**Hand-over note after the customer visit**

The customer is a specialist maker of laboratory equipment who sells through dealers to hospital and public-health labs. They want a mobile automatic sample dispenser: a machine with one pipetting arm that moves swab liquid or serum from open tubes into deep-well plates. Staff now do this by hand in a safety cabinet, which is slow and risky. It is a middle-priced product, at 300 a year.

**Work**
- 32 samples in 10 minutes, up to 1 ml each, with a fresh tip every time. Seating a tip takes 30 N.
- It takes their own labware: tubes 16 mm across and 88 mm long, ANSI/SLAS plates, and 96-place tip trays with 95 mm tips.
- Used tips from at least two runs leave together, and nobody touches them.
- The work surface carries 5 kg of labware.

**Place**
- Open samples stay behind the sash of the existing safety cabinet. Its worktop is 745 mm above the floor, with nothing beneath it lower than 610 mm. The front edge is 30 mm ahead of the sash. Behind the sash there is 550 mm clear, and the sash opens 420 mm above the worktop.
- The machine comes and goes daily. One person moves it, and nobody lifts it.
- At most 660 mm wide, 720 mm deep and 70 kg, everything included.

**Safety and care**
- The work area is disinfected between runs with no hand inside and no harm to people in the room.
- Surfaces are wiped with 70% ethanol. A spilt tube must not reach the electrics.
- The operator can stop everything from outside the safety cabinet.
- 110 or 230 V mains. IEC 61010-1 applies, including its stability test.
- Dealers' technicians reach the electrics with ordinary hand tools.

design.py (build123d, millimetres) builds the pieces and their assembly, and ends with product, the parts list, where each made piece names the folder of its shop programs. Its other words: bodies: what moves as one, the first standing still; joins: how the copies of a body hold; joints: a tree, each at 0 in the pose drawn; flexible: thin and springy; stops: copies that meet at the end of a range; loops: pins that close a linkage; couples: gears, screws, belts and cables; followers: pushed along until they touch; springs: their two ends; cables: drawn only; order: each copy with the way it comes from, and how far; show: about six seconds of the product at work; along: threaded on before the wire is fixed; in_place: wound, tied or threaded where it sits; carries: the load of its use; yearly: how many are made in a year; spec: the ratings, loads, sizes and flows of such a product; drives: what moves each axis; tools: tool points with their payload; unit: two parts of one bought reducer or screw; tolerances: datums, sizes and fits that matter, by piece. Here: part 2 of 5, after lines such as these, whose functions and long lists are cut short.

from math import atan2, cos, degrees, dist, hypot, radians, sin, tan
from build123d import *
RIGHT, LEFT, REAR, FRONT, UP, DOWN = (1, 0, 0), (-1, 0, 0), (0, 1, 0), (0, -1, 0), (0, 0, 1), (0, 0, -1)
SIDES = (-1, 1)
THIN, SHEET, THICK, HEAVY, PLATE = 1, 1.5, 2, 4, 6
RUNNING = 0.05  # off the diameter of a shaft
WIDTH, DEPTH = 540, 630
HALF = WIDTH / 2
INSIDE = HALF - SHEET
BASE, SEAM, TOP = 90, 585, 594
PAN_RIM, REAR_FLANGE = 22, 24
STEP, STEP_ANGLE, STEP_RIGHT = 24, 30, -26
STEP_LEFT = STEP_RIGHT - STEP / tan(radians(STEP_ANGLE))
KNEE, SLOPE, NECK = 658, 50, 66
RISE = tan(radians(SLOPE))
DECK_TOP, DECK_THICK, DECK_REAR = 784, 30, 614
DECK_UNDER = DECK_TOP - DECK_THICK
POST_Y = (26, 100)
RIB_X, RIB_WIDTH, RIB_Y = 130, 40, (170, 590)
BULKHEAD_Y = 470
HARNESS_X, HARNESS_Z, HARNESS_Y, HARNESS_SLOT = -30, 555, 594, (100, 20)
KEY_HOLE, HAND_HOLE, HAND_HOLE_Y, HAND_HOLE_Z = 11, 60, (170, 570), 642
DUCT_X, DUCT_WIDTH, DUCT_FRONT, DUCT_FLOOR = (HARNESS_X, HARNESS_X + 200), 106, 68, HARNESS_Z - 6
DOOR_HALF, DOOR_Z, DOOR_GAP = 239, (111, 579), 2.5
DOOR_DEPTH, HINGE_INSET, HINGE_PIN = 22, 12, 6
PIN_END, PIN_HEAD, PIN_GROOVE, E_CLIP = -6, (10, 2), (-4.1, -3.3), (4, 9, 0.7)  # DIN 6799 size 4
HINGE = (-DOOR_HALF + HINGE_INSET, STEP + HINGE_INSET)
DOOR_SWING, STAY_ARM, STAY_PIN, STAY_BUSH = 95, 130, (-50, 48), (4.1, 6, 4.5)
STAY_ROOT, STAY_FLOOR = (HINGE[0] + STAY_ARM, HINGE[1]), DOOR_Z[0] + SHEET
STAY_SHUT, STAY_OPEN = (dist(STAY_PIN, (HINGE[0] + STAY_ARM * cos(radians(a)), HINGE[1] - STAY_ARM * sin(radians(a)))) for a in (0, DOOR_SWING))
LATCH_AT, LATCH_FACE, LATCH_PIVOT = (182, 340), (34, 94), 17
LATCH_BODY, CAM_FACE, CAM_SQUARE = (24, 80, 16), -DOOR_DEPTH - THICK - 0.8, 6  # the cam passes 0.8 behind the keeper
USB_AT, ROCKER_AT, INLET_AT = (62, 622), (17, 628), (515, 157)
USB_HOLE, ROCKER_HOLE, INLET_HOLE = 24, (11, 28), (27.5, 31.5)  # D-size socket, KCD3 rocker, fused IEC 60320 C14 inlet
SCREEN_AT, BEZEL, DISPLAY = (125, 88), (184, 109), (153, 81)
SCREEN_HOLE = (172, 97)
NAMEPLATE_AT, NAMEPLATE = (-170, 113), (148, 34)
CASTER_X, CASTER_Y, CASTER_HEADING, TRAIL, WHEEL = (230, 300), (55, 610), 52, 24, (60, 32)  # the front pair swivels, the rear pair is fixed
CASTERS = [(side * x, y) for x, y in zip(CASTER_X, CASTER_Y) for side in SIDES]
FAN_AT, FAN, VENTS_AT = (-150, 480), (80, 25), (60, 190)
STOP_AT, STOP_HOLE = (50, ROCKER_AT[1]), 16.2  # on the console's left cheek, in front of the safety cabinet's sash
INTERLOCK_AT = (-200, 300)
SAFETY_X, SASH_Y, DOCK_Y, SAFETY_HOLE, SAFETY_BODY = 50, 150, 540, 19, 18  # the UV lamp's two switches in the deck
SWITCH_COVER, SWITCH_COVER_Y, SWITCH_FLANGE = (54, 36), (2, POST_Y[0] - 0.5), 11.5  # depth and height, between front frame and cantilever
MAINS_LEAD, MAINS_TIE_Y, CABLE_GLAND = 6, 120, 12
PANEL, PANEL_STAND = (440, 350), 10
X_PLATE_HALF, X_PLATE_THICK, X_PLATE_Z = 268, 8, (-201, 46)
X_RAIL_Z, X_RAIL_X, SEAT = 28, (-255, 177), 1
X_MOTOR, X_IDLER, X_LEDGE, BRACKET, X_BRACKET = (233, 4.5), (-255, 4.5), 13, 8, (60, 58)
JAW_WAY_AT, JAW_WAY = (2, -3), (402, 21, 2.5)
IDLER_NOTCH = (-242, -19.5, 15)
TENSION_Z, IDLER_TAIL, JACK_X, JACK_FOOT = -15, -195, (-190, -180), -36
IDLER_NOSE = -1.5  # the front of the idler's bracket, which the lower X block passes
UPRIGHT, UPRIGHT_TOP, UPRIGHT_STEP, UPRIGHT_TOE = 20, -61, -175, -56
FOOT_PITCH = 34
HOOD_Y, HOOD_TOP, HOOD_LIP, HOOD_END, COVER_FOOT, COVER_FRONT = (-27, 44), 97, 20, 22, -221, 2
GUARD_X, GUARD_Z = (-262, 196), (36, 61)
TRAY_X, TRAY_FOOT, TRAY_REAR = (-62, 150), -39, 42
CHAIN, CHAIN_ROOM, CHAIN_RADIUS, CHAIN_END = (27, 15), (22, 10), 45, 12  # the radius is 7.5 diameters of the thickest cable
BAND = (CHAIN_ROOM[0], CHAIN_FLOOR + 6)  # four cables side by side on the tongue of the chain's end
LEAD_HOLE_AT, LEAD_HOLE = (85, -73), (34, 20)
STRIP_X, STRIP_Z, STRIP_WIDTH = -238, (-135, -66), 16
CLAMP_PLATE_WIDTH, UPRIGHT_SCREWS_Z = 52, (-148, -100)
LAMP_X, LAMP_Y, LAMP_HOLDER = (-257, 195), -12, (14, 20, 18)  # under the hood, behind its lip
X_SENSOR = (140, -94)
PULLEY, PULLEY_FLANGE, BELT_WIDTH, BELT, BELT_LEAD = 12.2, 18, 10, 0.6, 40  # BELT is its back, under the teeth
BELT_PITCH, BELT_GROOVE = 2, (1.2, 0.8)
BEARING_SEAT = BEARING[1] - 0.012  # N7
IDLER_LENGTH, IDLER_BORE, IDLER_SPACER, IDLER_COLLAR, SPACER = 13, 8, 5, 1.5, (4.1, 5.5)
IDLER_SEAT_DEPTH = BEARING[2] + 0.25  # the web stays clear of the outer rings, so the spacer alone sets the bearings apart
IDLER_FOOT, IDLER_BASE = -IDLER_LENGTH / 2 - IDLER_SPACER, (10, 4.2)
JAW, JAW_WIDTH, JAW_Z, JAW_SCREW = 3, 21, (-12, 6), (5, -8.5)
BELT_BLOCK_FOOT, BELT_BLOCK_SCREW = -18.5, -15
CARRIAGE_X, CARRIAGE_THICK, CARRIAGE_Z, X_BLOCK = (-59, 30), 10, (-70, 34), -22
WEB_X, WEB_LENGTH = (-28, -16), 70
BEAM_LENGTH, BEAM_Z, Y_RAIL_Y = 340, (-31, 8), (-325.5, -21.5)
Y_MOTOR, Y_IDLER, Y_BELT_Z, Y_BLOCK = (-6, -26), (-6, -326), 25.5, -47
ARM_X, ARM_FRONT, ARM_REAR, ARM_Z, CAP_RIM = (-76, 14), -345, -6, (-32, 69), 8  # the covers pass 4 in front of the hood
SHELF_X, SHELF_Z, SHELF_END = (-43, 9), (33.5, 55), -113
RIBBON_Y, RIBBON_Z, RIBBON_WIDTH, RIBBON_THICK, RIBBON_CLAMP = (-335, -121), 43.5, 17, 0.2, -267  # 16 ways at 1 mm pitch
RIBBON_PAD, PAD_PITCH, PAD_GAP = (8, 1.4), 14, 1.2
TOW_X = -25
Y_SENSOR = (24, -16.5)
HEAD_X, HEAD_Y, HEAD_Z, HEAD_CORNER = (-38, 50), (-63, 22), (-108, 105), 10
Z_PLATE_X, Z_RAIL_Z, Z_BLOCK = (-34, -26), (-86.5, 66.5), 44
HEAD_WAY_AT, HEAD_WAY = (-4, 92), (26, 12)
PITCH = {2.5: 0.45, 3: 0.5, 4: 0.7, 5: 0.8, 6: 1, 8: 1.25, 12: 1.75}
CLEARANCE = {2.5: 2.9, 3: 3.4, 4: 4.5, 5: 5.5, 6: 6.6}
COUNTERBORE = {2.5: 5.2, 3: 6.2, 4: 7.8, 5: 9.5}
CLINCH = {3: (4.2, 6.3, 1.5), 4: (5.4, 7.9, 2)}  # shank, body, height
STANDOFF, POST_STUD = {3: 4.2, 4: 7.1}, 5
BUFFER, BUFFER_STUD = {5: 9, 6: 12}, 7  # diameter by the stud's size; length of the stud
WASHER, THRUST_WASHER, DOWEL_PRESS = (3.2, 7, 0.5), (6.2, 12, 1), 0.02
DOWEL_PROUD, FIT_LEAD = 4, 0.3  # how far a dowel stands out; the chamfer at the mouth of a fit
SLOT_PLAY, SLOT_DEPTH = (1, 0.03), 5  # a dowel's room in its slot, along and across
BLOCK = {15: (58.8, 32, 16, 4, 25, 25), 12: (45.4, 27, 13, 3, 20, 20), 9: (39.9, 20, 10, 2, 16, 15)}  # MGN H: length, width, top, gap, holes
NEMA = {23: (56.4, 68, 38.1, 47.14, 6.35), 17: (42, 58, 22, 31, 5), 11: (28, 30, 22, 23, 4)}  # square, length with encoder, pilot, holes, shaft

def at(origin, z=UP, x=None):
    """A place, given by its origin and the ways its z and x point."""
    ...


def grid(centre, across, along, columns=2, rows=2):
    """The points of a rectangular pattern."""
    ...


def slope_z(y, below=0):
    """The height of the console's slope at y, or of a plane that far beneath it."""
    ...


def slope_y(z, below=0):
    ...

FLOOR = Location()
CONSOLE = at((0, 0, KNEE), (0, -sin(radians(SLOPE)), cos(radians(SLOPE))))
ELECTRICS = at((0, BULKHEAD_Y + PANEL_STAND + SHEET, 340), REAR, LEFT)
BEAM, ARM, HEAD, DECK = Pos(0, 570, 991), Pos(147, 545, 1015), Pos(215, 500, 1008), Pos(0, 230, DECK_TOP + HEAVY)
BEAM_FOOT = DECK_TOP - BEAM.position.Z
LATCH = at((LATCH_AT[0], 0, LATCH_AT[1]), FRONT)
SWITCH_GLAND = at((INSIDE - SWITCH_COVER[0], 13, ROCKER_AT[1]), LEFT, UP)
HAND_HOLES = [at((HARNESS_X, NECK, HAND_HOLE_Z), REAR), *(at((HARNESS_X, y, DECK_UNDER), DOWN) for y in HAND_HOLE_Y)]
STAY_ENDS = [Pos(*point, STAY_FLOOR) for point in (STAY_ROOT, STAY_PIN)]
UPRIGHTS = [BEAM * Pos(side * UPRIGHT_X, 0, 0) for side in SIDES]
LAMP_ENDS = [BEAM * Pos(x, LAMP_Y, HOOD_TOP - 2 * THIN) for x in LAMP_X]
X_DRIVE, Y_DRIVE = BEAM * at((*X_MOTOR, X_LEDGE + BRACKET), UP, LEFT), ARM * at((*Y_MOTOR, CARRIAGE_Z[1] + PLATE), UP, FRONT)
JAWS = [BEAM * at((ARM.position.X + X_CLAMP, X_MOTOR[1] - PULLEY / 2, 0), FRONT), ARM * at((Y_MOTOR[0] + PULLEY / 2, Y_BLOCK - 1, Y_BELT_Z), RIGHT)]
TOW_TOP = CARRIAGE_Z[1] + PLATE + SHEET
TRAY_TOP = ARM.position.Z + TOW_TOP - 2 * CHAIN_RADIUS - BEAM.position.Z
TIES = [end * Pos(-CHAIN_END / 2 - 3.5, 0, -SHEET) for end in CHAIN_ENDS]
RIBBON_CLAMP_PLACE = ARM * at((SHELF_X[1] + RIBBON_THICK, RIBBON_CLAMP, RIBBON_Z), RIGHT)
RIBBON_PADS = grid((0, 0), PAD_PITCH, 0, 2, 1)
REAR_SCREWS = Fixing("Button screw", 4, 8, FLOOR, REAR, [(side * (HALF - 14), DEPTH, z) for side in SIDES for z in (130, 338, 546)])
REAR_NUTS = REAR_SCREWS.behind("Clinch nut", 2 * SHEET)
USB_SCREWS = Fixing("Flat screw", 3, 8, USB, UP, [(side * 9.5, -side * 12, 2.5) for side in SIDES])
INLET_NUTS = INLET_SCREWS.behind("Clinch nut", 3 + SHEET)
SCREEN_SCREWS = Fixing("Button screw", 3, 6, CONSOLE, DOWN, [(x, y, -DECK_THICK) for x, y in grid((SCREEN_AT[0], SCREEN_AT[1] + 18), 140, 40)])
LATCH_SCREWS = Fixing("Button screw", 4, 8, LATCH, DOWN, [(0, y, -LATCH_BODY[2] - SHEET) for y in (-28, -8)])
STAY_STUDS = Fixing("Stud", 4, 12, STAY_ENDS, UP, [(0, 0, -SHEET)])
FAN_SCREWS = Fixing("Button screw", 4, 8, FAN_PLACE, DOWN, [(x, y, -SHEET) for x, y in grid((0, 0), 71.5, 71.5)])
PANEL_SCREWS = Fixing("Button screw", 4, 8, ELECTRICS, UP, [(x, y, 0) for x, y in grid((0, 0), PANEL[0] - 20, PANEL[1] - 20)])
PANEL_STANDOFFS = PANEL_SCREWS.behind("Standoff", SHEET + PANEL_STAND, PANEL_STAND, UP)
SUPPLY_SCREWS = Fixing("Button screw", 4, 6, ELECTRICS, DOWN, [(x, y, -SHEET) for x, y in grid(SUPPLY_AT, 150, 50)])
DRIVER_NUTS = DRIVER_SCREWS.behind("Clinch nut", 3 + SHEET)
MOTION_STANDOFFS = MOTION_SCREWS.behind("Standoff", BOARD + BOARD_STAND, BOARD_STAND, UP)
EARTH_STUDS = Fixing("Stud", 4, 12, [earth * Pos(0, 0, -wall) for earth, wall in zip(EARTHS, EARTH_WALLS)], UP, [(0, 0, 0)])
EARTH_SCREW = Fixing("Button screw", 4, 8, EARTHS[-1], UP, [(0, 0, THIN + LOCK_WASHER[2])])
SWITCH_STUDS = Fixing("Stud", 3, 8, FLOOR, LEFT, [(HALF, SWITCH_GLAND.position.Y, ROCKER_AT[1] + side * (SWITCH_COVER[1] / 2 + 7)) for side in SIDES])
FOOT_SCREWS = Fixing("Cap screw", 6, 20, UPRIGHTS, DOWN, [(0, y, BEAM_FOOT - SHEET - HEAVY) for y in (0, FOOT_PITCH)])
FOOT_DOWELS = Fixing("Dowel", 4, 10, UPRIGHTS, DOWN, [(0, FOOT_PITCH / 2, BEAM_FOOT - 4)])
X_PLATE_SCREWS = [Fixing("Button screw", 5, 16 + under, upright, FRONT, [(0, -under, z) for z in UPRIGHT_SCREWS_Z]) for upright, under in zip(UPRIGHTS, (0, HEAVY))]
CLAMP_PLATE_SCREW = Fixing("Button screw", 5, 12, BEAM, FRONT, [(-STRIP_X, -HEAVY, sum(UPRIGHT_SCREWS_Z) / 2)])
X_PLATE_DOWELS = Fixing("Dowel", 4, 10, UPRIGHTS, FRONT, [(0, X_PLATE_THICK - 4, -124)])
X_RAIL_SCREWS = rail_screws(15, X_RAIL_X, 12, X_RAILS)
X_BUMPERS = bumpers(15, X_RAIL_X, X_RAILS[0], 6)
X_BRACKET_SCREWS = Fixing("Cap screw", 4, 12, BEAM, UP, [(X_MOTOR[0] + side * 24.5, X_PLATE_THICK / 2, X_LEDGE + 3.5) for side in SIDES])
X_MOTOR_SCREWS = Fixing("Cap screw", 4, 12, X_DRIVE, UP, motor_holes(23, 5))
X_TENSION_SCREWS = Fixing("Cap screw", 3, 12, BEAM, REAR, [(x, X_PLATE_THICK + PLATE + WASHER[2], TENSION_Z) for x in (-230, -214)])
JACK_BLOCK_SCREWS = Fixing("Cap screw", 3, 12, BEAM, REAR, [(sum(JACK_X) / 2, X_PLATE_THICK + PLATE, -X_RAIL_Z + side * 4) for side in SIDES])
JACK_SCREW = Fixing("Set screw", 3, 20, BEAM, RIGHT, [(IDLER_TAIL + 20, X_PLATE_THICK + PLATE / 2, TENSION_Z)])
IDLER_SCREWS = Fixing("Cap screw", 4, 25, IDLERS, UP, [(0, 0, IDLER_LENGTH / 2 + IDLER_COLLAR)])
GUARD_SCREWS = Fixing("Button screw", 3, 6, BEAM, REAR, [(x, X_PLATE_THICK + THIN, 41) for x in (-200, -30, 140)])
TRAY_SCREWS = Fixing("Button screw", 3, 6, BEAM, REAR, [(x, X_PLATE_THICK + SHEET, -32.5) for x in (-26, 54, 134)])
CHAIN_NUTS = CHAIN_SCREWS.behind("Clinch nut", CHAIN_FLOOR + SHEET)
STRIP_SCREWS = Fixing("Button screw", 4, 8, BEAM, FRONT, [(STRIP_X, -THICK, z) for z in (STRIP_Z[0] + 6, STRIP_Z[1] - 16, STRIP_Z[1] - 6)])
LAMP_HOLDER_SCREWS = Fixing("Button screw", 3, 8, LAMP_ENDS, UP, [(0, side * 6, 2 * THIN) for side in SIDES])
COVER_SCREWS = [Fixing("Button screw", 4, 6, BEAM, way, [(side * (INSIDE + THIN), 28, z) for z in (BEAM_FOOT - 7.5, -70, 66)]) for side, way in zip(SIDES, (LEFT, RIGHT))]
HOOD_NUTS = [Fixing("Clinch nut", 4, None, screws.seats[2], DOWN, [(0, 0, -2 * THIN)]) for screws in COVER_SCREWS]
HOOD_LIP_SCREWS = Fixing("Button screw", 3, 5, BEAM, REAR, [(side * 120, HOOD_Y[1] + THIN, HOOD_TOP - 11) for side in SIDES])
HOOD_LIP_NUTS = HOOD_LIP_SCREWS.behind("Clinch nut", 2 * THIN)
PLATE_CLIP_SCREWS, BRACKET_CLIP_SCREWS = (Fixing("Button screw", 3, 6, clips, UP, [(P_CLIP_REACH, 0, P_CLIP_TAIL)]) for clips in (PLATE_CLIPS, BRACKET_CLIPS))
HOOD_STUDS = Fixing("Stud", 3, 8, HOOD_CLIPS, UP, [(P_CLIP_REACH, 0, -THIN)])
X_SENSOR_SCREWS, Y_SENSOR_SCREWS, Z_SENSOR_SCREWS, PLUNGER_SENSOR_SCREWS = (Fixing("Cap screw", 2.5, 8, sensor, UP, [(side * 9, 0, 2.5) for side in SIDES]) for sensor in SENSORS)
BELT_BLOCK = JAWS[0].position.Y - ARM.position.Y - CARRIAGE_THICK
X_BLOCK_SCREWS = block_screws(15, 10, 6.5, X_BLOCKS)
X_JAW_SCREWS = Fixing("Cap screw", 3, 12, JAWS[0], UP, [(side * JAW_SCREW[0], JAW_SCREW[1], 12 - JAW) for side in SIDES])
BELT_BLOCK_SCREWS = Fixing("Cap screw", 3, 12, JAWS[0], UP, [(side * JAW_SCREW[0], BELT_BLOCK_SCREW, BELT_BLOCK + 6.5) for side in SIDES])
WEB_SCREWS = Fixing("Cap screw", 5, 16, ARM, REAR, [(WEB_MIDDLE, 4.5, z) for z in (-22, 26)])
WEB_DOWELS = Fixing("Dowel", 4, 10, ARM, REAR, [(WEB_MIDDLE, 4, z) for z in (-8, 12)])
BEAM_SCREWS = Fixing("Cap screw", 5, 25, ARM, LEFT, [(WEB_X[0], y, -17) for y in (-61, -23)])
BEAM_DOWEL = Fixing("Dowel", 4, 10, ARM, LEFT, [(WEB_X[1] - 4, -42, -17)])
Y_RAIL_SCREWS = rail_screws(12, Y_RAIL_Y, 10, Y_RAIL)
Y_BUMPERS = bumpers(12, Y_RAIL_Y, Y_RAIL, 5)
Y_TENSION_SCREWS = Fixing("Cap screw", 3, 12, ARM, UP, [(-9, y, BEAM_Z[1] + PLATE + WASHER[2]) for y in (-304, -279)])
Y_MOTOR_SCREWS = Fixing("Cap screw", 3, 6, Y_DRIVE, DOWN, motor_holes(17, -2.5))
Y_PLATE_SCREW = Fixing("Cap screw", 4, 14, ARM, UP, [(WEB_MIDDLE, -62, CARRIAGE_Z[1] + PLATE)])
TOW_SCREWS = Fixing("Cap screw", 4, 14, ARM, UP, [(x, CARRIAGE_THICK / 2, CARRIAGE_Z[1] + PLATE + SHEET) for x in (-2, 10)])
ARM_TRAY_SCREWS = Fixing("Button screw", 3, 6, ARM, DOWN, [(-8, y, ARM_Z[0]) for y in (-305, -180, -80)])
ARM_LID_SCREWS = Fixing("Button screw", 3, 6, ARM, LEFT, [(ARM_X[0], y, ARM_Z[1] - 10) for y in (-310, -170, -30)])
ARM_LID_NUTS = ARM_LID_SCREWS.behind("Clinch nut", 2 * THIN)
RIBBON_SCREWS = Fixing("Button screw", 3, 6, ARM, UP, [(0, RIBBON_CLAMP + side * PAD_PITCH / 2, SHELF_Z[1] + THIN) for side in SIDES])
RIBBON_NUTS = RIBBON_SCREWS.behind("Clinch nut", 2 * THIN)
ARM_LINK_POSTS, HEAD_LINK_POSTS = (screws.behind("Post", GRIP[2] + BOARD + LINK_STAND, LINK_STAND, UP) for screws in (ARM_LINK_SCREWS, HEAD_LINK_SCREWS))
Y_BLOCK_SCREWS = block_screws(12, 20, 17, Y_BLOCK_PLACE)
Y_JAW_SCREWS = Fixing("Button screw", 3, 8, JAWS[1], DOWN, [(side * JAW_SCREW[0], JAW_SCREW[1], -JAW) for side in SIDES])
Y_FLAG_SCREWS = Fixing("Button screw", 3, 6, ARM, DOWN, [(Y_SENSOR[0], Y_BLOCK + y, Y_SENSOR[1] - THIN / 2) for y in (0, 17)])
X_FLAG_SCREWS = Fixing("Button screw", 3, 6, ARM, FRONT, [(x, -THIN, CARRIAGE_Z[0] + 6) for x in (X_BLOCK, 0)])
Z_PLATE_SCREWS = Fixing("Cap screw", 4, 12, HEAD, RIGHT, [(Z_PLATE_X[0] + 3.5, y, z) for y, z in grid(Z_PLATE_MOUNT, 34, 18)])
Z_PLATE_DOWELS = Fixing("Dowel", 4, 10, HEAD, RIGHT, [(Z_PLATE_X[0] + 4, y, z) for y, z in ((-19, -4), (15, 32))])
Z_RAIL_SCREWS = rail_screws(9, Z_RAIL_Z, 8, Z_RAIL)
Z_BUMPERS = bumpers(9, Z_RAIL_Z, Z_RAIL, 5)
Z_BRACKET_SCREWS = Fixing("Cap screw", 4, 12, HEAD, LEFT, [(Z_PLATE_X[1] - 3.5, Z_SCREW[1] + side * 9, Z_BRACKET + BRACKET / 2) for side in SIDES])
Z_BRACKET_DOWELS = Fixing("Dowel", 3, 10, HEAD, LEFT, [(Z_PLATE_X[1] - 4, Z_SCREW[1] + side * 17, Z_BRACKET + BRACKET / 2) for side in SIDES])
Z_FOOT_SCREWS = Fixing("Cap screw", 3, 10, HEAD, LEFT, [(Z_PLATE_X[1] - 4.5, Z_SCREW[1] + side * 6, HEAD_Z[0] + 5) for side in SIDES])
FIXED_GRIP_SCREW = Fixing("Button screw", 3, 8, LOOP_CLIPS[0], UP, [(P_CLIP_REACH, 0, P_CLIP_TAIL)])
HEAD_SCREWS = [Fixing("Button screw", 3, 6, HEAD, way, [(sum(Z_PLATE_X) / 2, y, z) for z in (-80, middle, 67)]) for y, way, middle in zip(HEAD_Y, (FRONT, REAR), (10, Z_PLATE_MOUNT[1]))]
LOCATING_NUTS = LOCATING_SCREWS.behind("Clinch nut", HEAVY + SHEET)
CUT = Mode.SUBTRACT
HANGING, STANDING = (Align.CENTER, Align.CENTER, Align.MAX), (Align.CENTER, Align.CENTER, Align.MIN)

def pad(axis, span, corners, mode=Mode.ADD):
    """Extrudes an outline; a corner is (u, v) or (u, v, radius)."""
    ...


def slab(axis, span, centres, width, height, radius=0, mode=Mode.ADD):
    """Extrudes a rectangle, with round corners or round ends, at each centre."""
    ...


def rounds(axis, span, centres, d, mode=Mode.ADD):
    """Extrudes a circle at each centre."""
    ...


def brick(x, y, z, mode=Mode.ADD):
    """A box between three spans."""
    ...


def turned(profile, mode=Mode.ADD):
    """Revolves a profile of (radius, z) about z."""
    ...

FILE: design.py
def fold(axis, span, line, t, radius=None):
    """Bent sheet. One face follows the line, the metal lies to its left, and bends have an inner radius of one thickness unless given."""
    radius = radius or t
    lefts = [((a[1] - b[1]) / hypot(b[0] - a[0], b[1] - a[1]), (b[0] - a[0]) / hypot(b[0] - a[0], b[1] - a[1])) for a, b in zip(line, line[1:])]
    face, back = [], []
    for (u, v), m, n in zip(line, lefts[:1] + lefts, lefts + lefts[-1:]):
        reach, turn = t / (1 + m[0] * n[0] + m[1] * n[1]), m[0] * n[1] - m[1] * n[0]
        radii = [(), ()] if m == n else [(radius + t,), (radius,)] if turn > 0 else [(radius,), (radius + t,)]
        face.append((u, v, *radii[0]))
        back.append((u + reach * (m[0] + n[0]), v + reach * (m[1] + n[1]), *radii[1]))
    pad(axis, span, face + back[::-1])


def seats_in(datum, fixing):
    return Locations(*[datum.inverse() * seat for seat in fixing.seats])


def clear(datum, *fixings, sunk=0):
    """Holes that let these fasteners through: countersunk for flat screws, counterbored for heads that are sunk, shank size for clinch parts."""
    for f in fixings:
        with seats_in(datum, f):
            if f.kind == "Clinch nut":
                Cylinder(CLINCH[f.d][0] / 2, THICK, align=HANGING, mode=CUT)
            elif f.kind in ("Standoff", "Stud"):
                Cylinder((STANDOFF[f.d] if f.kind == "Standoff" else f.d) / 2, THICK, align=STANDING, mode=CUT)
            else:
                Cylinder((f.d + 0.2 if f.kind == "Dowel" else CLEARANCE[f.d]) / 2, f.length, align=HANGING, mode=CUT)
            if f.kind == "Flat screw":
                Cone(f.d / 2, 1.12 * f.d, 0.62 * f.d, align=HANGING, mode=CUT)
            elif sunk:
                Cylinder(COUNTERBORE[f.d] / 2, sunk, align=STANDING, mode=CUT)


def tap(datum, *fixings, through=0):
    """Tapped holes for these fasteners: through so far from the seat, or blind, with thread and core hole past the tip."""
    for f in fixings:
        depth = through or {"Post": POST_STUD, "Bumper": BUFFER_STUD}.get(f.kind, f.length) + 2 * PITCH[f.d]
        with seats_in(datum, f):
            Cylinder(f.d / 2, depth, align=HANGING, mode=CUT)
            if not through:
                Cylinder((f.d - PITCH[f.d]) / 2, depth + 2 * PITCH[f.d], align=HANGING, mode=CUT)


def ream(mouths, d, depth):
    """Reamed or bored holes with a lead-in, from these mouths inward."""
    with Locations(*mouths):
        Cylinder(d / 2, depth, align=HANGING, mode=CUT)
        Cone(d / 2, d / 2 + FIT_LEAD, FIT_LEAD, align=HANGING, mode=CUT)


def dowel_seats(datum, f, proud=DOWEL_PROUD):
    """Where the dowels are pressed in."""
    ream([datum.inverse() * seat * Pos(0, 0, -proud) for seat in f.seats], f.d - DOWEL_PRESS, f.length - proud + 1)


def dowel_mouths(datum, f):
    """Where the dowels' free ends slide in."""
    return [datum.inverse() * seat * at((0, 0, -DOWEL_PROUD), DOWN) for seat in f.seats]


def dowel_holes(datum, f, depth):
    ream(dowel_mouths(datum, f), f.d, depth)


def dowel_slot(datum, pair):
    """Mouth, length and width of the slot for the second dowel of a pair; it points at the first."""
    hole, slot = dowel_mouths(datum, pair)
    return Plane(slot.position, x_dir=slot.position - hole.position, z_dir=slot.z_axis.direction), *(pair.d + play for play in SLOT_PLAY)


def hole_and_slot(datum, pair, depth):
    """A reamed hole locates the piece on one dowel and a slot clocks it on the other, so the distance between the two may scatter."""
    ream(dowel_mouths(datum, pair)[:1], pair.d, depth)
    mouth, length, width = dowel_slot(datum, pair)
    with BuildSketch(mouth) as slot:
        SlotOverall(length, width)
    extrude(slot.sketch, amount=-SLOT_DEPTH, mode=CUT)
    with BuildSketch(mouth.reverse()) as rim:
        SlotOverall(length + 2 * FIT_LEAD, width + 2 * FIT_LEAD)
    extrude(rim.sketch, amount=FIT_LEAD, taper=45, mode=CUT)


def funnel(part, size):
    """Chamfers the openings in the top face."""
    if size:
        chamfer([edge for wire in part.faces().sort_by(Axis.Z)[-1].inner_wires() for edge in wire.edges()], size)


O = [(0, 0)]


# Cabinet and console
def front_line(left, right, behind=0):
    """The stepped front in plan, or a line that far behind it."""
    shift = behind * tan(radians(STEP_ANGLE / 2))
    return [(left, STEP + behind), (STEP_LEFT + shift, STEP + behind), (STEP_RIGHT + shift, behind), (right, behind)]


def make_base_pan():
    rim, rear, flat = BASE + PAN_RIM, DEPTH - SHEET, INSIDE - 2 * THICK
    with BuildPart() as pan:
        pad("z", (BASE, BASE + THICK), [*front_line(-flat, flat, SHEET), (flat, rear - 2 * THICK), (-flat, rear - 2 * THICK)])
        fold("y", (STEP + SHEET, rear - 2 * THICK), [(-INSIDE, rim), (-INSIDE, BASE), (-flat + 10, BASE)], THICK)
        fold("y", (SHEET, rear - 2 * THICK), [(flat - 10, BASE), (INSIDE, BASE), (INSIDE, rim)], THICK)
        sill = HALF - REAR_FLANGE - 1
        fold("x", (-sill, sill), [(rear - 20, BASE), (rear, BASE), (rear, rim)], THICK)
        slab("z", (BASE, rim), [(side * (sill + 1.5), rear - 3) for side in SIDES], 3, 10, 1.5, CUT)
        rounds("z", (BASE, rim), CASTERS[:2], 12.5, CUT)
    return pan.part


def make_caster_pad():
    with BuildPart() as caster_pad:
        slab("z", (-HEAVY, 0), O, 50, 50, 5)
        Hole(6.25)
    return caster_pad.part


def make_caster_strap():  # its ends carry the fixed casters beside the cabinet
    with BuildPart() as strap:
        slab("z", (-HEAVY, 0), O, 2 * CASTER_X[1] + 50, 50, 5)
        rounds("z", (-HEAVY, 0), [(side * CASTER_X[1], 0) for side in SIDES], 12.5, CUT)
    return strap.part


def side_wall(side, front):
    """The wall with the cheek of the console and the edge of the deck."""
    span, rear = (side * INSIDE, side * HALF), DEPTH - SHEET
    flat, top = rear - 2 * SHEET, SEAM - 0.2
    cover = BEAM.position + (0, COVER_FRONT - 0.5, COVER_FOOT - 0.5)
    pad("x", span, [(front, BASE), (flat, BASE), (flat, top), (NECK, top), (NECK, slope_z(NECK, DECK_THICK), SHEET), (slope_y(DECK_UNDER, DECK_THICK), DECK_UNDER, SHEET),
                    (DECK_REAR + THIN, DECK_UNDER, 2), (DECK_REAR + THIN, cover.Z), (cover.Y, cover.Z), (cover.Y, DECK_TOP), (slope_y(DECK_TOP), DECK_TOP, 3), (front, slope_z(front), 3)])
    fold("z", (BASE, top), [(side * HALF, rear - 20), (side * HALF, rear), (side * (HALF - REAR_FLANGE), rear)][::side], SHEET)
    clear(FLOOR, REAR_NUTS)


def make_left_wall():
    with BuildPart() as wall:
        side_wall(-1, STEP)
        rounds("x", (-HALF, -INSIDE), [STOP_AT], STOP_HOLE, CUT)
    return wall.part


def make_right_wall():
    with BuildPart() as wall:
        side_wall(1, 0)
        slab("x", (INSIDE, HALF), [ROCKER_AT], *ROCKER_HOLE, mode=CUT)
        slab("x", (INSIDE, HALF), [INLET_AT], *INLET_HOLE, 2, CUT)
        clear(FLOOR, INLET_NUTS, SWITCH_STUDS)
    return wall.part


def make_front_frame():
    low = KNEE - SHEET * cos(radians(SLOPE))
    high, facet = low + STEP * RISE, STEP / sin(radians(STEP_ANGLE))
    step = Plane((STEP_RIGHT, 0, 0), x_dir=(cos(radians(STEP_ANGLE)), -sin(radians(STEP_ANGLE)), 0), z_dir=(-sin(radians(STEP_ANGLE)), -cos(radians(STEP_ANGLE)), 0))
    with BuildPart() as frame:
        fold("z", (BASE, high), front_line(-INSIDE, INSIDE), SHEET)
        with BuildSketch(step):
            Polygon((-1, low), (WIDTH, low), (WIDTH, high), (-facet - 1, high), align=None)
        extrude(amount=WIDTH, both=True, mode=CUT)
        slab("y", (-1, 2 * STEP), O, 2 * (DOOR_HALF + DOOR_GAP), 2 * (DOOR_Z[1] + DOOR_GAP), 1, CUT)
        rounds("y", (0, SHEET), [USB_AT], USB_HOLE, CUT)
        clear(FLOOR, USB_SCREWS)
    return frame.part


def make_sill():
    with BuildPart() as sill:
        fold("z", (BASE, DOOR_Z[0] - DOOR_GAP), front_line(-DOOR_HALF - DOOR_GAP, DOOR_HALF + DOOR_GAP), SHEET)
    return sill.part


def make_cabinet_top():
    with BuildPart() as top:
        fold("y", (NECK, DEPTH - 2 * SHEET), [(HALF, SEAM), (HALF, TOP), (-HALF, TOP), (-HALF, SEAM)], SHEET)
        fold("x", (-HALF + 2 * SHEET, HALF - 2 * SHEET), [(DEPTH, SEAM), (DEPTH, TOP), (DEPTH - 20, TOP)], SHEET)
    return top.part


def make_cantilever():
    over, under = DECK_TOP - SHEET, DECK_UNDER + SHEET
    front, neck, end, below = POST_Y[0], NECK - SHEET, DECK_REAR - SHEET, DECK_THICK - SHEET
    with BuildPart() as cantilever:
        pad("x", (-HEAVY / 2, HEAVY / 2), [(front, BASE + PAN_RIM), (neck, BASE + PAN_RIM), (POST_Y[1], SEAM - 60, 20), (neck, SEAM - 5, 10), (neck, slope_z(neck, below), 3), (slope_y(under, below), under, 3),
                                           (end, under), (end, over, 3), (slope_y(over, SHEET), over, 5), (front, slope_z(front, SHEET), 5)])
        rounds("x", (-HEAVY, HEAVY), [STOP_AT], STOP_HOLE, CUT)  # near the neutral axis of the neck
        tap(Pos(INSIDE - HEAVY / 2, 0, 0), COVER_SCREWS[1], through=10)
    return cantilever.part


def make_deck_sheet():
    step = STEP / cos(radians(SLOPE))
    with BuildPart() as deck:
        fold("x", (-INSIDE, INSIDE), [(DECK_REAR, DECK_UNDER + SHEET), (DECK_REAR, DECK_TOP), (slope_y(DECK_TOP), DECK_TOP), (0, KNEE)], SHEET)
        with BuildSketch(Plane(CONSOLE)):
            Polygon((-HALF, 0), (STEP_RIGHT, 0), (STEP_LEFT, step), (-HALF, step), align=None)
            with Locations(SCREEN_AT):
                RectangleRounded(*SCREEN_HOLE, 2)
        extrude(amount=-SHEET, mode=CUT)
        slab("z", (DECK_TOP - SHEET, DECK_TOP), [(HARNESS_X, HARNESS_Y)], *HARNESS_SLOT, 5, CUT)
        rounds("z", (DECK_TOP - SHEET, DECK_TOP), [(SAFETY_X, SASH_Y)], SAFETY_HOLE, CUT)
        clear(FLOOR, LOCATING_NUTS, FOOT_SCREWS, FOOT_DOWELS)
    return deck.part


def make_under_sheet():
    with BuildPart() as under:
        fold("x", (-INSIDE, INSIDE), [(NECK, SEAM), (NECK, slope_z(NECK, DECK_THICK)), (slope_y(DECK_UNDER, DECK_THICK), DECK_UNDER), (DECK_REAR, DECK_UNDER)], SHEET)
        clear(FLOOR, SCREEN_SCREWS)
        rounds("z", (DECK_UNDER, DECK_UNDER + SHEET), [(SAFETY_X, DOCK_Y)], SAFETY_HOLE, CUT)
        rounds("z", (DECK_UNDER, DECK_UNDER + SHEET), [(s.position.X, s.position.Y) for s in FOOT_SCREWS.seats], KEY_HOLE, CUT)  # for the key
        with Locations(*HAND_HOLES):  # a hand leads the harness round each bend
            Cylinder(HAND_HOLE / 2, THICK, align=HANGING, mode=CUT)
    return under.part


def make_deck_rib():
    half, depth = RIB_WIDTH / 2, DECK_THICK - 2 * SHEET
    with BuildPart() as rib:
        fold("y", (0, RIB_Y[1] - RIB_Y[0]), [(half, -depth), (half, 0), (-half, 0), (-half, -depth)], SHEET)
    return rib.part


def make_gantry_pad():
    with BuildPart() as gantry_pad:
        slab("z", (BEAM_FOOT - SHEET - HEAVY, BEAM_FOOT - SHEET), [(-14.5, FOOT_PITCH / 2)], 40, FOOT_PITCH + 14, 3)
        clear(UPRIGHTS[1], FOOT_SCREWS)
        clear(UPRIGHTS[1] * Pos(0, 0, HEAVY), FOOT_DOWELS)
    return gantry_pad.part


def make_bulkhead():
    with BuildPart() as bulkhead:
        fold("z", (BASE + PAN_RIM + 1, SEAM - 1), [(INSIDE, BULKHEAD_Y - 18), (INSIDE, BULKHEAD_Y + THIN), (-INSIDE, BULKHEAD_Y + THIN), (-INSIDE, BULKHEAD_Y - 18)], THIN)
        brick((-INSIDE + 6, INSIDE - 6), (BULKHEAD_Y, BULKHEAD_Y + THIN), (BASE + THICK, TOP - SHEET))
        slab("y", (BULKHEAD_Y, BULKHEAD_Y + THIN), [(x, HARNESS_Z) for x in DUCT_X], *HARNESS_SLOT, 5, CUT)
        slab("y", (BULKHEAD_Y, BULKHEAD_Y + THIN), [(0, ELECTRICS.position.Z)], PANEL[0] - 60, PANEL[1] - 60, 10, CUT)  # covered by the electrical plate
        clear(FLOOR, PANEL_STANDOFFS, EARTH_STUDS)
    return bulkhead.part


def make_cable_duct():  # carries the harness over the cupboard
    half, floor, top = DUCT_WIDTH / 2, DUCT_FLOOR, TOP - SHEET
    with BuildPart() as duct:
        fold("y", (DUCT_FRONT, BULKHEAD_Y - 3), [(-half, top), (-half, floor), (half, floor), (half, top)], THIN)
        slab("z", (floor, floor + THIN), grid((0, MAINS_TIE_Y), MAINS_LEAD + 1.4, 0, 2, 1), 2, 6, 0.5, CUT)  # for a cable tie
    return duct.part


def make_switch_cover():  # shuts the mains switch's terminals off from the cupboard, and is earthed by its studs
    (front, rear), half, z, crown = SWITCH_COVER_Y, SWITCH_COVER[1] / 2, ROCKER_AT[1], SWITCH_GLAND.position.X
    low, high, bend = z - half, z + half, 2 * THIN
    with BuildPart() as cover:
        fold("x", (crown + bend, INSIDE - bend), [(front, low), (rear, low), (rear, high), (front, high)], THIN)
        fold("y", (front, rear - bend - THIN), [(INSIDE - THIN, high + SWITCH_FLANGE), (INSIDE - THIN, high), (crown + bend, high)], THIN)
        fold("y", (front, rear - bend - THIN), [(crown + bend, low), (INSIDE - THIN, low), (INSIDE - THIN, low - SWITCH_FLANGE)], THIN)
        fold("z", (low + bend, high - bend), [(INSIDE - bend, rear), (crown, rear), (crown, front)], THIN)
        rounds("x", (crown, crown + THIN), [(SWITCH_GLAND.position.Y, z)], CABLE_GLAND + 0.2, CUT)
        rounds("x", (INSIDE - THIN, INSIDE), [(s.position.Y, s.position.Z) for s in SWITCH_STUDS.seats], CLEARANCE[3], CUT)
    return cover.part


def make_rear_panel():
    span = (DEPTH - SHEET, DEPTH)
    with BuildPart() as panel:
        slab("y", span, [(0, (BASE + SEAM) / 2)], WIDTH - 6, SEAM - BASE - 2, 3)
        slab("y", span, grid(VENTS_AT, 10, 50, 20, 2), 4, 40, 2, CUT)
        slab("y", span, grid(FAN_AT, 8, 33, 8, 2), 4, 29, 2, CUT)
        rounds("y", span, [INTERLOCK_AT], 8.2, CUT)
        clear(FLOOR, REAR_SCREWS, FAN_SCREWS, EARTH_STUDS)
    return panel.part


def make_electrical_plate():
    with BuildPart() as plate:
        slab("z", (-SHEET, 0), O, *PANEL, 5)
        clear(ELECTRICS, PANEL_SCREWS, SUPPLY_SCREWS, DRIVER_NUTS, MOTION_STANDOFFS, EARTH_STUDS)
    return plate.part


def make_door():
    bend, (low, high) = 2 * SHEET, DOOR_Z
    with BuildPart() as door:
        fold("z", (low + bend, high - bend), [(-DOOR_HALF, STEP + DOOR_DEPTH), *front_line(-DOOR_HALF, DOOR_HALF), (DOOR_HALF, DOOR_DEPTH)], SHEET)
        fold("z", DOOR_Z, front_line(STEP_LEFT - 2, STEP_RIGHT + 2), SHEET)
        for y, span in ((STEP, (-DOOR_HALF + bend, STEP_LEFT - 2 - SHEET)), (0, (STEP_RIGHT + 2 + SHEET, DOOR_HALF - bend))):
            fold("x", span, [(y + DOOR_DEPTH, high), (y, high), (y, low), (y + DOOR_DEPTH, low)], SHEET)
        rounds("z", DOOR_Z, [HINGE], HINGE_PIN + 0.2, CUT)
        slab("y", (0, SHEET), [LATCH_AT], LATCH_BODY[0] + 0.4, LATCH_BODY[1] + 0.4, LATCH_BODY[0], CUT)
        clear(FLOOR, STAY_STUDS, EARTH_STUDS)
    return door.part

def make_door_stay():  # the end of its slot stops the door
    slot = STAY_BUSH[1] + 0.3
    near, far = STAY_SHUT - slot, STAY_OPEN + STAY_BUSH[1] / 2
    with BuildPart() as stay:
        slab("z", (0, THICK), [(STAY_OPEN / 2, 0)], STAY_OPEN + 16, 16, 8)
        slab("z", (0, THICK), [((near + far) / 2, 0)], far - near, slot, slot, CUT)
        Hole(slot / 2)
    return stay.part


def make_stay_bracket():
    foot = BASE + THICK - STAY_FLOOR
    with BuildPart() as bracket:
        fold("x", (-14, 14), [(20, foot), (20, 0), (-20, 0), (-20, foot)], SHEET)
        clear(STAY_ENDS[1], STAY_STUDS)
    return bracket.part


def make_stay_bush():
    return make_ring(*STAY_BUSH)


def make_hinge_bracket():
    face = SHEET - HINGE_INSET
    with BuildPart() as bracket:
        fold("x", (-12, 12), [(10, -THIN), (face, -THIN), (face, BASE + THICK - DOOR_Z[0])], THICK)
        rounds("z", (-5, 0), O, HINGE_PIN + 0.2, CUT)
    return bracket.part


def make_hinge_pin():
    r, head, neck, (low, high), top = (HINGE_PIN - RUNNING) / 2, PIN_HEAD[0] / 2, E_CLIP[0] / 2, PIN_GROOVE, SHEET + PIN_HEAD[1]
    with BuildPart() as pin:
        turned([(0, PIN_END), (r - 0.5, PIN_END), (r, PIN_END + 0.5), (r, low), (neck, low), (neck, high), (r, high), (r, SHEET), (head, SHEET), (head, top), (0, top)])
    return pin.part


def make_keeper():  # the door shuts on it and the cam passes behind it
    with BuildPart() as keeper:
        fold("z", (-60, 60), [(0, 4), (0, DOOR_DEPTH + THICK), (-42, DOOR_DEPTH + THICK)], THICK)
    return keeper.part


def make_latch_clamp():
    half, back = LATCH_BODY[0] / 2 + 4, -LATCH_BODY[2] - SHEET
    with BuildPart() as clamp:
        fold("y", (-36, 0), [(-half, -SHEET), (-half, back), (half, back), (half, -SHEET)], SHEET)
        clear(LATCH, LATCH_SCREWS)
    return clamp.part


def make_latch_cam():
    with BuildPart() as cam:
        slab("z", (CAM_FACE - THICK, CAM_FACE), [(22, 0)], 62, 18, 4)
        slab("z", (CAM_FACE - THICK, CAM_FACE), O, CAM_SQUARE + 0.1, CAM_SQUARE + 0.1, mode=CUT)
    return cam.part


def make_nameplate():
    with BuildPart() as plate:
        slab("z", (0, THIN), O, *NAMEPLATE, 3)
    return plate.part


# Rear beam
def make_upright():
    toe = BEAM_FOOT + 8
    with BuildPart() as upright:
        pad("x", (-UPRIGHT / 2, UPRIGHT / 2), [(UPRIGHT_TOE, BEAM_FOOT), (HOOD_Y[1] - 2, BEAM_FOOT), (HOOD_Y[1] - 2, UPRIGHT_TOP), (X_PLATE_THICK, UPRIGHT_TOP), (X_PLATE_THICK, UPRIGHT_STEP - 6, 5.5),
                                               (-6, UPRIGHT_STEP - 6), (-6, toe, 16), (UPRIGHT_TOE, toe, 3)])
        tap(UPRIGHTS[1], FOOT_SCREWS, X_PLATE_SCREWS[1])
        tap(UPRIGHTS[1], COVER_SCREWS[1], through=UPRIGHT + 2)
        dowel_seats(UPRIGHTS[1], FOOT_DOWELS)
        dowel_seats(UPRIGHTS[1], X_PLATE_DOWELS)
    return upright.part


def make_x_plate():
    (low, high), half, corner = X_PLATE_Z, X_PLATE_HALF, INSIDE - UPRIGHT - 1
    motor, notch = X_MOTOR[0], IDLER_NOTCH
    with BuildPart() as plate:
        pad("y", (0, X_PLATE_THICK), [(-corner, low), (corner, low), (corner, UPRIGHT_STEP, 4), (half, UPRIGHT_STEP), (half, X_LEDGE), (motor + 12, X_LEDGE), (motor + 12, -11, 4), (motor - 12, -11, 4),
                                      (motor - 12, X_LEDGE), (motor - 37, X_LEDGE, 4), (motor - 37, high), (-half + 2, high), (-half + 2, notch[2]), (notch[0], notch[2], 4), (notch[0], notch[1], 4),
                                      (-half, notch[1]), (-half, UPRIGHT_STEP), (-corner, UPRIGHT_STEP, 4)])
        slab("y", (0, SEAT), [(0, side * (X_RAIL_Z + 0.5)) for side in SIDES], WIDTH, 16, mode=CUT)  # each MGN15 rail lies against the inner shoulder
        slab("y", (0, JAW_WAY[2]), [JAW_WAY_AT], *JAW_WAY[:2], 5.5, CUT)  # the belt jaw runs in it
        slab("y", (0, X_PLATE_THICK), [LEAD_HOLE_AT], *LEAD_HOLE, 5, CUT)
        rounds("y", (0, X_PLATE_THICK), [(STRIP_X, sum(STRIP_Z) / 2)], 10, CUT)  # spare lead way
        clear(BEAM, *X_PLATE_SCREWS)
        tap(BEAM, X_RAIL_SCREWS, X_BUMPERS, X_TENSION_SCREWS, JACK_BLOCK_SCREWS, STRIP_SCREWS, CLAMP_PLATE_SCREW, X_SENSOR_SCREWS, GUARD_SCREWS, TRAY_SCREWS, EARTH_SCREW, through=16)
        tap(BEAM, X_BRACKET_SCREWS, PLATE_CLIP_SCREWS)
        dowel_holes(BEAM, X_PLATE_DOWELS, 5)
    return plate.part


def make_x_motor_bracket():
    with BuildPart() as bracket:
        slab("z", (-BRACKET, 0), O, *X_BRACKET, 3)
        ream([Pos()], NEMA[23][2] + 0.1, BRACKET)  # NEMA 23 pilot
        clear(X_DRIVE, X_BRACKET_SCREWS, sunk=5)
        tap(X_DRIVE, X_MOTOR_SCREWS, through=14)
        tap(X_DRIVE, BRACKET_CLIP_SCREWS)
    return bracket.part


def make_x_idler_bracket():
    back, low = (X_PLATE_THICK, X_PLATE_THICK + PLATE), IDLER_NOTCH[1] + 0.5
    x = X_IDLER[0]
    with BuildPart() as bracket:
        pad("z", (low, IDLER_FOOT), [(x - 7, IDLER_NOSE), (x + 6, IDLER_NOSE), (x + 6, back[0]), (IDLER_TAIL, back[0]), (IDLER_TAIL, back[1]), (x - 7, back[1])])
        slab("y", back, [(s.position.X, TENSION_Z) for s in X_TENSION_SCREWS.seats], 8, CLEARANCE[3], 2, CUT)  # to tension the belt
        tap(BEAM, IDLER_SCREWS, through=30)
    return bracket.part


def make_jack_block():  # its screw pushes the idler's bracket out
    with BuildPart() as block:
        brick(JACK_X, (X_PLATE_THICK, X_PLATE_THICK + PLATE), (JACK_FOOT, IDLER_FOOT))
        clear(BEAM, JACK_BLOCK_SCREWS)
        tap(BEAM, JACK_SCREW, through=JACK_SCREW.length)
    return block.part


def make_rear_cover():
    with BuildPart() as cover:
        fold("z", (COVER_FOOT, HOOD_TOP - 2), [(INSIDE + THIN, COVER_FRONT), (INSIDE + THIN, HOOD_Y[1] + THIN), (-INSIDE - THIN, HOOD_Y[1] + THIN), (-INSIDE - THIN, COVER_FRONT)], THIN)
        slab("z", (COVER_FOOT, BEAM_FOOT + 1), [(side * INSIDE, HOOD_Y[1]) for side in SIDES], 5, 5, mode=CUT)  # clears the corners of the deck
        clear(BEAM, *COVER_SCREWS, HOOD_LIP_SCREWS)
    return cover.part


def make_hood():
    (front, rear), lip = HOOD_Y, HOOD_TOP - HOOD_LIP
    with BuildPart() as hood:
        fold("x", (-INSIDE + 2, INSIDE - 2), [(rear, lip), (rear, HOOD_TOP), (front, HOOD_TOP), (front, lip)], THIN)
        fold("y", (front + 2, rear - 2), [(INSIDE, HOOD_END), (INSIDE, HOOD_TOP), (-INSIDE, HOOD_TOP), (-INSIDE, HOOD_END)], THIN)
        clear(BEAM, *HOOD_NUTS, HOOD_LIP_NUTS, HOOD_STUDS, LAMP_HOLDER_SCREWS)
    return hood.part


def tie_slots(place):
    x, y, z = place.position
    slab("z", (z, z + SHEET), grid((x, y), 0, BAND[0] + 1.4, 1), 6, 2, 0.5, CUT)


def make_cable_tray():  # the cable chain lies on it
    with BuildPart() as tray:
        fold("x", TRAY_X, [(TRAY_REAR, TRAY_TOP), (X_PLATE_THICK, TRAY_TOP), (X_PLATE_THICK, TRAY_FOOT)], SHEET)
        tie_slots(BEAM.inverse() * TIES[0])
        clear(BEAM, TRAY_SCREWS, CHAIN_NUTS)
    return tray.part


def make_chain_guard():
    with BuildPart() as guard:
        brick(GUARD_X, (X_PLATE_THICK, X_PLATE_THICK + THIN), GUARD_Z)
        clear(BEAM, GUARD_SCREWS)
    return guard.part


def make_blanking_strip():  # shuts the spare lead way beside the tube rack
    with BuildPart() as blank:
        slab("y", (-THICK, 0), [(STRIP_X, sum(STRIP_Z) / 2)], STRIP_WIDTH, STRIP_Z[1] - STRIP_Z[0], 2)
        clear(BEAM, STRIP_SCREWS)
    return blank.part


def make_clamp_plate():  # spreads the grip of the right upright's screws, under the X motor
    with BuildPart() as plate:
        slab("y", (-HEAVY, 0), [(X_PLATE_HALF - CLAMP_PLATE_WIDTH / 2, (UPRIGHT_TOP + UPRIGHT_STEP) / 2)], CLAMP_PLATE_WIDTH, UPRIGHT_TOP - UPRIGHT_STEP, 2)
        clear(BEAM, X_PLATE_SCREWS[1], CLAMP_PLATE_SCREW)
    return plate.part


def make_lamp_reflector():  # throws the light forward and keeps it off the cable chain
    width, depth, height = LAMP_HOLDER
    length, back = LAMP_X[1] - LAMP_X[0], depth / 2 + 3
    with BuildPart() as reflector:
        fold("x", (-width / 2, length + width / 2), [(back, 2 - height), (back, THIN), (-depth / 2, THIN)], THIN)
        for span in ((-width, width), (length - width, length + width)):  # the leads pass here
            brick(span, (depth / 2, back), (-height, THIN), CUT)
        clear(LAMP_ENDS[0], LAMP_HOLDER_SCREWS)
    return reflector.part


def make_idler():
    end, tread, seat, rim = IDLER_LENGTH / 2, BELT_WIDTH / 2 + 0.5, BEARING_SEAT / 2, PULLEY_FLANGE / 2
    half = [(PULLEY / 2, tread), (rim, tread), (rim, end), (seat + 0.3, end), (seat, end - 0.3), (seat, end - IDLER_SEAT_DEPTH), (IDLER_BORE / 2, end - IDLER_SEAT_DEPTH)]
    with BuildPart() as idler:
        turned(half + [(r, -z) for r, z in half[::-1]])
    return idler.part


def make_spacer(length):  # bears on the inner rings only
    with BuildPart() as spacer:
        Cylinder(SPACER[1] / 2, length, align=STANDING)
        Hole(SPACER[0] / 2)
    return spacer.part


def make_idler_spacer():
    return make_spacer(IDLER_SPACER)


def make_idler_collar():
    return make_spacer(IDLER_COLLAR)


def make_idler_foot():
    with BuildPart() as foot:
        Cylinder(IDLER_BASE[0] / 2, IDLER_BASE[1], align=STANDING)
        Cylinder(SPACER[1] / 2, IDLER_SPACER, align=STANDING)
        Hole(SPACER[0] / 2)
    return foot.part


def belt_jaw():
    """Its grooves take five GT2 teeth of each end of the belt."""
    width, depth = BELT_GROOVE
    brick((-JAW_WIDTH / 2, JAW_WIDTH / 2), JAW_Z, (-JAW, 0))
    slab("z", (-depth, 0), grid((0, 1), BELT_PITCH, 0, 10, 1), width, BELT_WIDTH + 3.6, width, CUT)


def make_x_belt_jaw():
    with BuildPart() as jaw:
        belt_jaw()
        tap(JAWS[0], X_JAW_SCREWS, through=22)
    return jaw.part


def make_y_belt_jaw():
    with BuildPart() as jaw:
        belt_jaw()
        clear(JAWS[1], Y_JAW_SCREWS)
    return jaw.part


# Arm
def make_x_carriage():
    (left, right), (low, high) = CARRIAGE_X, CARRIAGE_Z
    with BuildPart() as carriage:
        pad("y", (0, CARRIAGE_THICK), [(left + 11, low, 2), (right, low, 2), (right, high), (left, high, 2), (left, -38, 2), (left + 11, -38, 5.5)])
        clear(ARM, X_BLOCK_SCREWS, BELT_BLOCK_SCREWS, WEB_SCREWS, sunk=7)
        tap(ARM, Y_SENSOR_SCREWS, X_FLAG_SCREWS, through=14)
        tap(ARM, TOW_SCREWS)
        hole_and_slot(ARM, WEB_DOWELS, CARRIAGE_THICK)
    return carriage.part


def make_x_belt_block():  # the belt's ends are clamped to it in the open, and the carriage is then screwed to it
    with BuildPart() as block:
        brick((-JAW_WIDTH / 2, JAW_WIDTH / 2), (BELT_BLOCK_FOOT, JAW_Z[1]), (0, BELT_BLOCK))
        brick((-JAW_WIDTH, JAW_WIDTH), (-BELT_WIDTH / 2 - 0.2, JAW_WIDTH), (0, BELT), CUT)
        clear(JAWS[0], X_JAW_SCREWS, sunk=5)
        tap(JAWS[0], BELT_BLOCK_SCREWS)
    return block.part


def make_x_flag():
    blade = BEAM.position.Z + X_SENSOR[1] - ARM.position.Z - THIN / 2
    with BuildPart() as flag:
        fold("x", (-42, 6), [(-THIN, CARRIAGE_Z[0] + 12), (-THIN, blade), (21, blade)], THIN)
        clear(ARM, X_FLAG_SCREWS)
    return flag.part


def make_arm_web():
    with BuildPart() as web:
        brick(WEB_X, (-WEB_LENGTH, 0), (BEAM_Z[0] + 0.5, CARRIAGE_Z[1]))
        clear(ARM, BEAM_SCREWS)
        tap(ARM, WEB_SCREWS, Y_PLATE_SCREW, ARM_LINK_POSTS)
        dowel_seats(ARM, WEB_DOWELS)
        dowel_holes(ARM, BEAM_DOWEL, WEB_X[1] - WEB_X[0])
    return web.part


def make_y_beam():
    with BuildPart() as beam:
        brick((WEB_X[1], SEAT), (-BEAM_LENGTH, 0), BEAM_Z)
        brick((0, SEAT), (-BEAM_LENGTH, 0), (-6, BEAM_Z[1]), CUT)  # seat and shoulder of the MGN12 rail
        tap(ARM, Y_RAIL_SCREWS, Y_BUMPERS, Y_TENSION_SCREWS, ARM_TRAY_SCREWS)
        tap(ARM, BEAM_SCREWS, through=30)
        dowel_seats(ARM, BEAM_DOWEL)
    return beam.part


def make_y_idler_slide():
    span, (x, y) = (BEAM_Z[1], Y_BELT_Z + IDLER_FOOT), Y_IDLER
    slots = [(ARM.inverse() * seat).position for seat in Y_TENSION_SCREWS.seats]
    with BuildPart() as slide:
        pad("z", span, [(x - 9, y - 7), (x + 5, y - 7), (x + 5, y + 3), (x + 1.5, y + 6.5, 4.5), (x + 1.5, y + 56), (x - 9, y + 56)])
        slab("z", span, [(p.X, p.Y) for p in slots], CLEARANCE[3], 9, 2, CUT)  # to tension the belt
        tap(ARM, IDLER_SCREWS, through=30)
    return slide.part


def make_y_motor_plate():
    with BuildPart() as plate:
        pad("z", (-PLATE, 0), [(-36, -22, 2), (42, -22, 2), (42, 0, 2), (22, 22, 2), (-36, 22, 2)])  # the cut corner clears the flat cable's loop
        ream([Pos()], NEMA[17][2] + 0.1, PLATE)  # NEMA 17 pilot
        clear(Y_DRIVE, Y_MOTOR_SCREWS, sunk=4)
        clear(Y_DRIVE, Y_PLATE_SCREW, TOW_SCREWS)
    return plate.part


def make_cable_tow():  # takes the cable chain along
    end = TOW_X + CHAIN_END / 2
    with BuildPart() as tow:
        pad("z", (TOW_TOP - SHEET, TOW_TOP), [(-59, -2, 2), (16, -2, 2), (16, 24, 2), (end, 34, 3), (end, 66.5, 2), (-42, 66.5, 2), (-59, 45, 5)])
        tie_slots(ARM.inverse() * TIES[1])
        clear(ARM, TOW_SCREWS, CHAIN_NUTS)
    return tow.part


def make_arm_tray():
    (left, right), (low, high) = ARM_X, ARM_Z
    with BuildPart() as tray:
        fold("y", (ARM_FRONT + CAP_RIM, ARM_REAR), [(left, high - 2), (left, low), (right, low), (right, low + 13)], THIN)
        clear(ARM, ARM_TRAY_SCREWS, ARM_LID_SCREWS)
    return tray.part


def make_arm_cap():
    (left, right), (low, high) = ARM_X, ARM_Z
    with BuildPart() as cap:
        fold("z", (low + 2, high - 2), [(left, CAP_RIM), (left, 0), (right, 0), (right, CAP_RIM)], THIN)
        fold("x", (left + 2, right - 2), [(CAP_RIM, high), (0, high), (0, low), (CAP_RIM, low)], THIN)
    return cap.part


def make_arm_lid():
    left, top, (step, right), (lip, shelf) = ARM_X[0] + THIN, ARM_Z[1], SHELF_X, SHELF_Z
    with BuildPart() as lid:
        fold("y", (ARM_FRONT + CAP_RIM + 0.5, ARM_REAR), [(right, lip), (right, shelf), (step, shelf), (step, top), (left, top), (left, top - 17)], THIN)
        brick((step - 4, right), (SHELF_END, 0), (lip, top), CUT)  # room for the Y motor
        clear(ARM, ARM_LID_NUTS, RIBBON_NUTS)
    return lid.part


def make_ribbon_clamp():  # screwed to the top of the lid, it presses two rubber pads on the flat cable
    top = SHELF_Z[1] - RIBBON_Z
    with BuildPart() as clamp:
        fold("x", (-12, 12), [(-RIBBON_WIDTH / 2, PAD_GAP), (top, PAD_GAP), (top, -15)], THIN)
        rounds("z", (PAD_GAP, PAD_GAP + THIN), RIBBON_PADS, CLEARANCE[3], CUT)
        clear(RIBBON_CLAMP_PLACE, RIBBON_SCREWS)
    return clamp.part


# Head
def make_y_carriage():
    face, back, jaw = BLOCK[12][2], HEAD.position.X + Z_PLATE_X[0] - ARM.position.X, (ARM.inverse() * JAWS[1]).position
    finger, top = (jaw.Y - JAW_WIDTH / 2, jaw.Y + JAW_WIDTH / 2), Y_BELT_Z + JAW_Z[1]
    with BuildPart() as carriage:
        brick((face, back), (Y_BLOCK - 23, Y_BLOCK + 23), (Y_SENSOR[1] + THIN / 2, top))
        brick((jaw.X, face), finger, (Y_BELT_Z + JAW_Z[0], top))
        brick((jaw.X, jaw.X + BELT), finger, (Y_BELT_Z - BELT_WIDTH / 2 - 0.2, top), CUT)
        clear(ARM, Y_BLOCK_SCREWS, sunk=8)
        tap(ARM, Z_PLATE_SCREWS, Y_FLAG_SCREWS, Y_JAW_SCREWS)
        dowel_seats(ARM, Z_PLATE_DOWELS)
    return carriage.part


def make_y_flag():
    with BuildPart() as flag:
        slab("z", (Y_SENSOR[1] - THIN / 2, Y_SENSOR[1] + THIN / 2), [(Y_SENSOR[0], -30)], 10, 45, 1)
        clear(ARM, Y_FLAG_SCREWS)
    return flag.part


def make_z_plate():
    with BuildPart() as plate:
        brick(Z_PLATE_X, (HEAD_Y[0] + THIN, HEAD_Y[1] - THIN), (HEAD_Z[0], HEAD_Z[1] - 2))
        brick((Z_PLATE_X[1] - SEAT, Z_PLATE_X[1]), (-4.5, 5.5), HEAD_Z, CUT)  # seat and shoulder of the MGN9 rail
        slab("x", Z_PLATE_X, [HEAD_WAY_AT], *HEAD_WAY, 5, CUT)  # cable way
        clear(HEAD, Z_PLATE_SCREWS, Z_BRACKET_SCREWS, Z_FOOT_SCREWS, sunk=5)
        tap(HEAD, Z_RAIL_SCREWS, Z_BUMPERS, Z_SENSOR_SCREWS, HEAD_LINK_POSTS, FIXED_GRIP_SCREW, through=12)
        tap(HEAD, *HEAD_SCREWS)
        for dowels in (Z_PLATE_DOWELS, Z_BRACKET_DOWELS):
            hole_and_slot(HEAD, dowels, Z_PLATE_X[1] - Z_PLATE_X[0])
    return plate.part
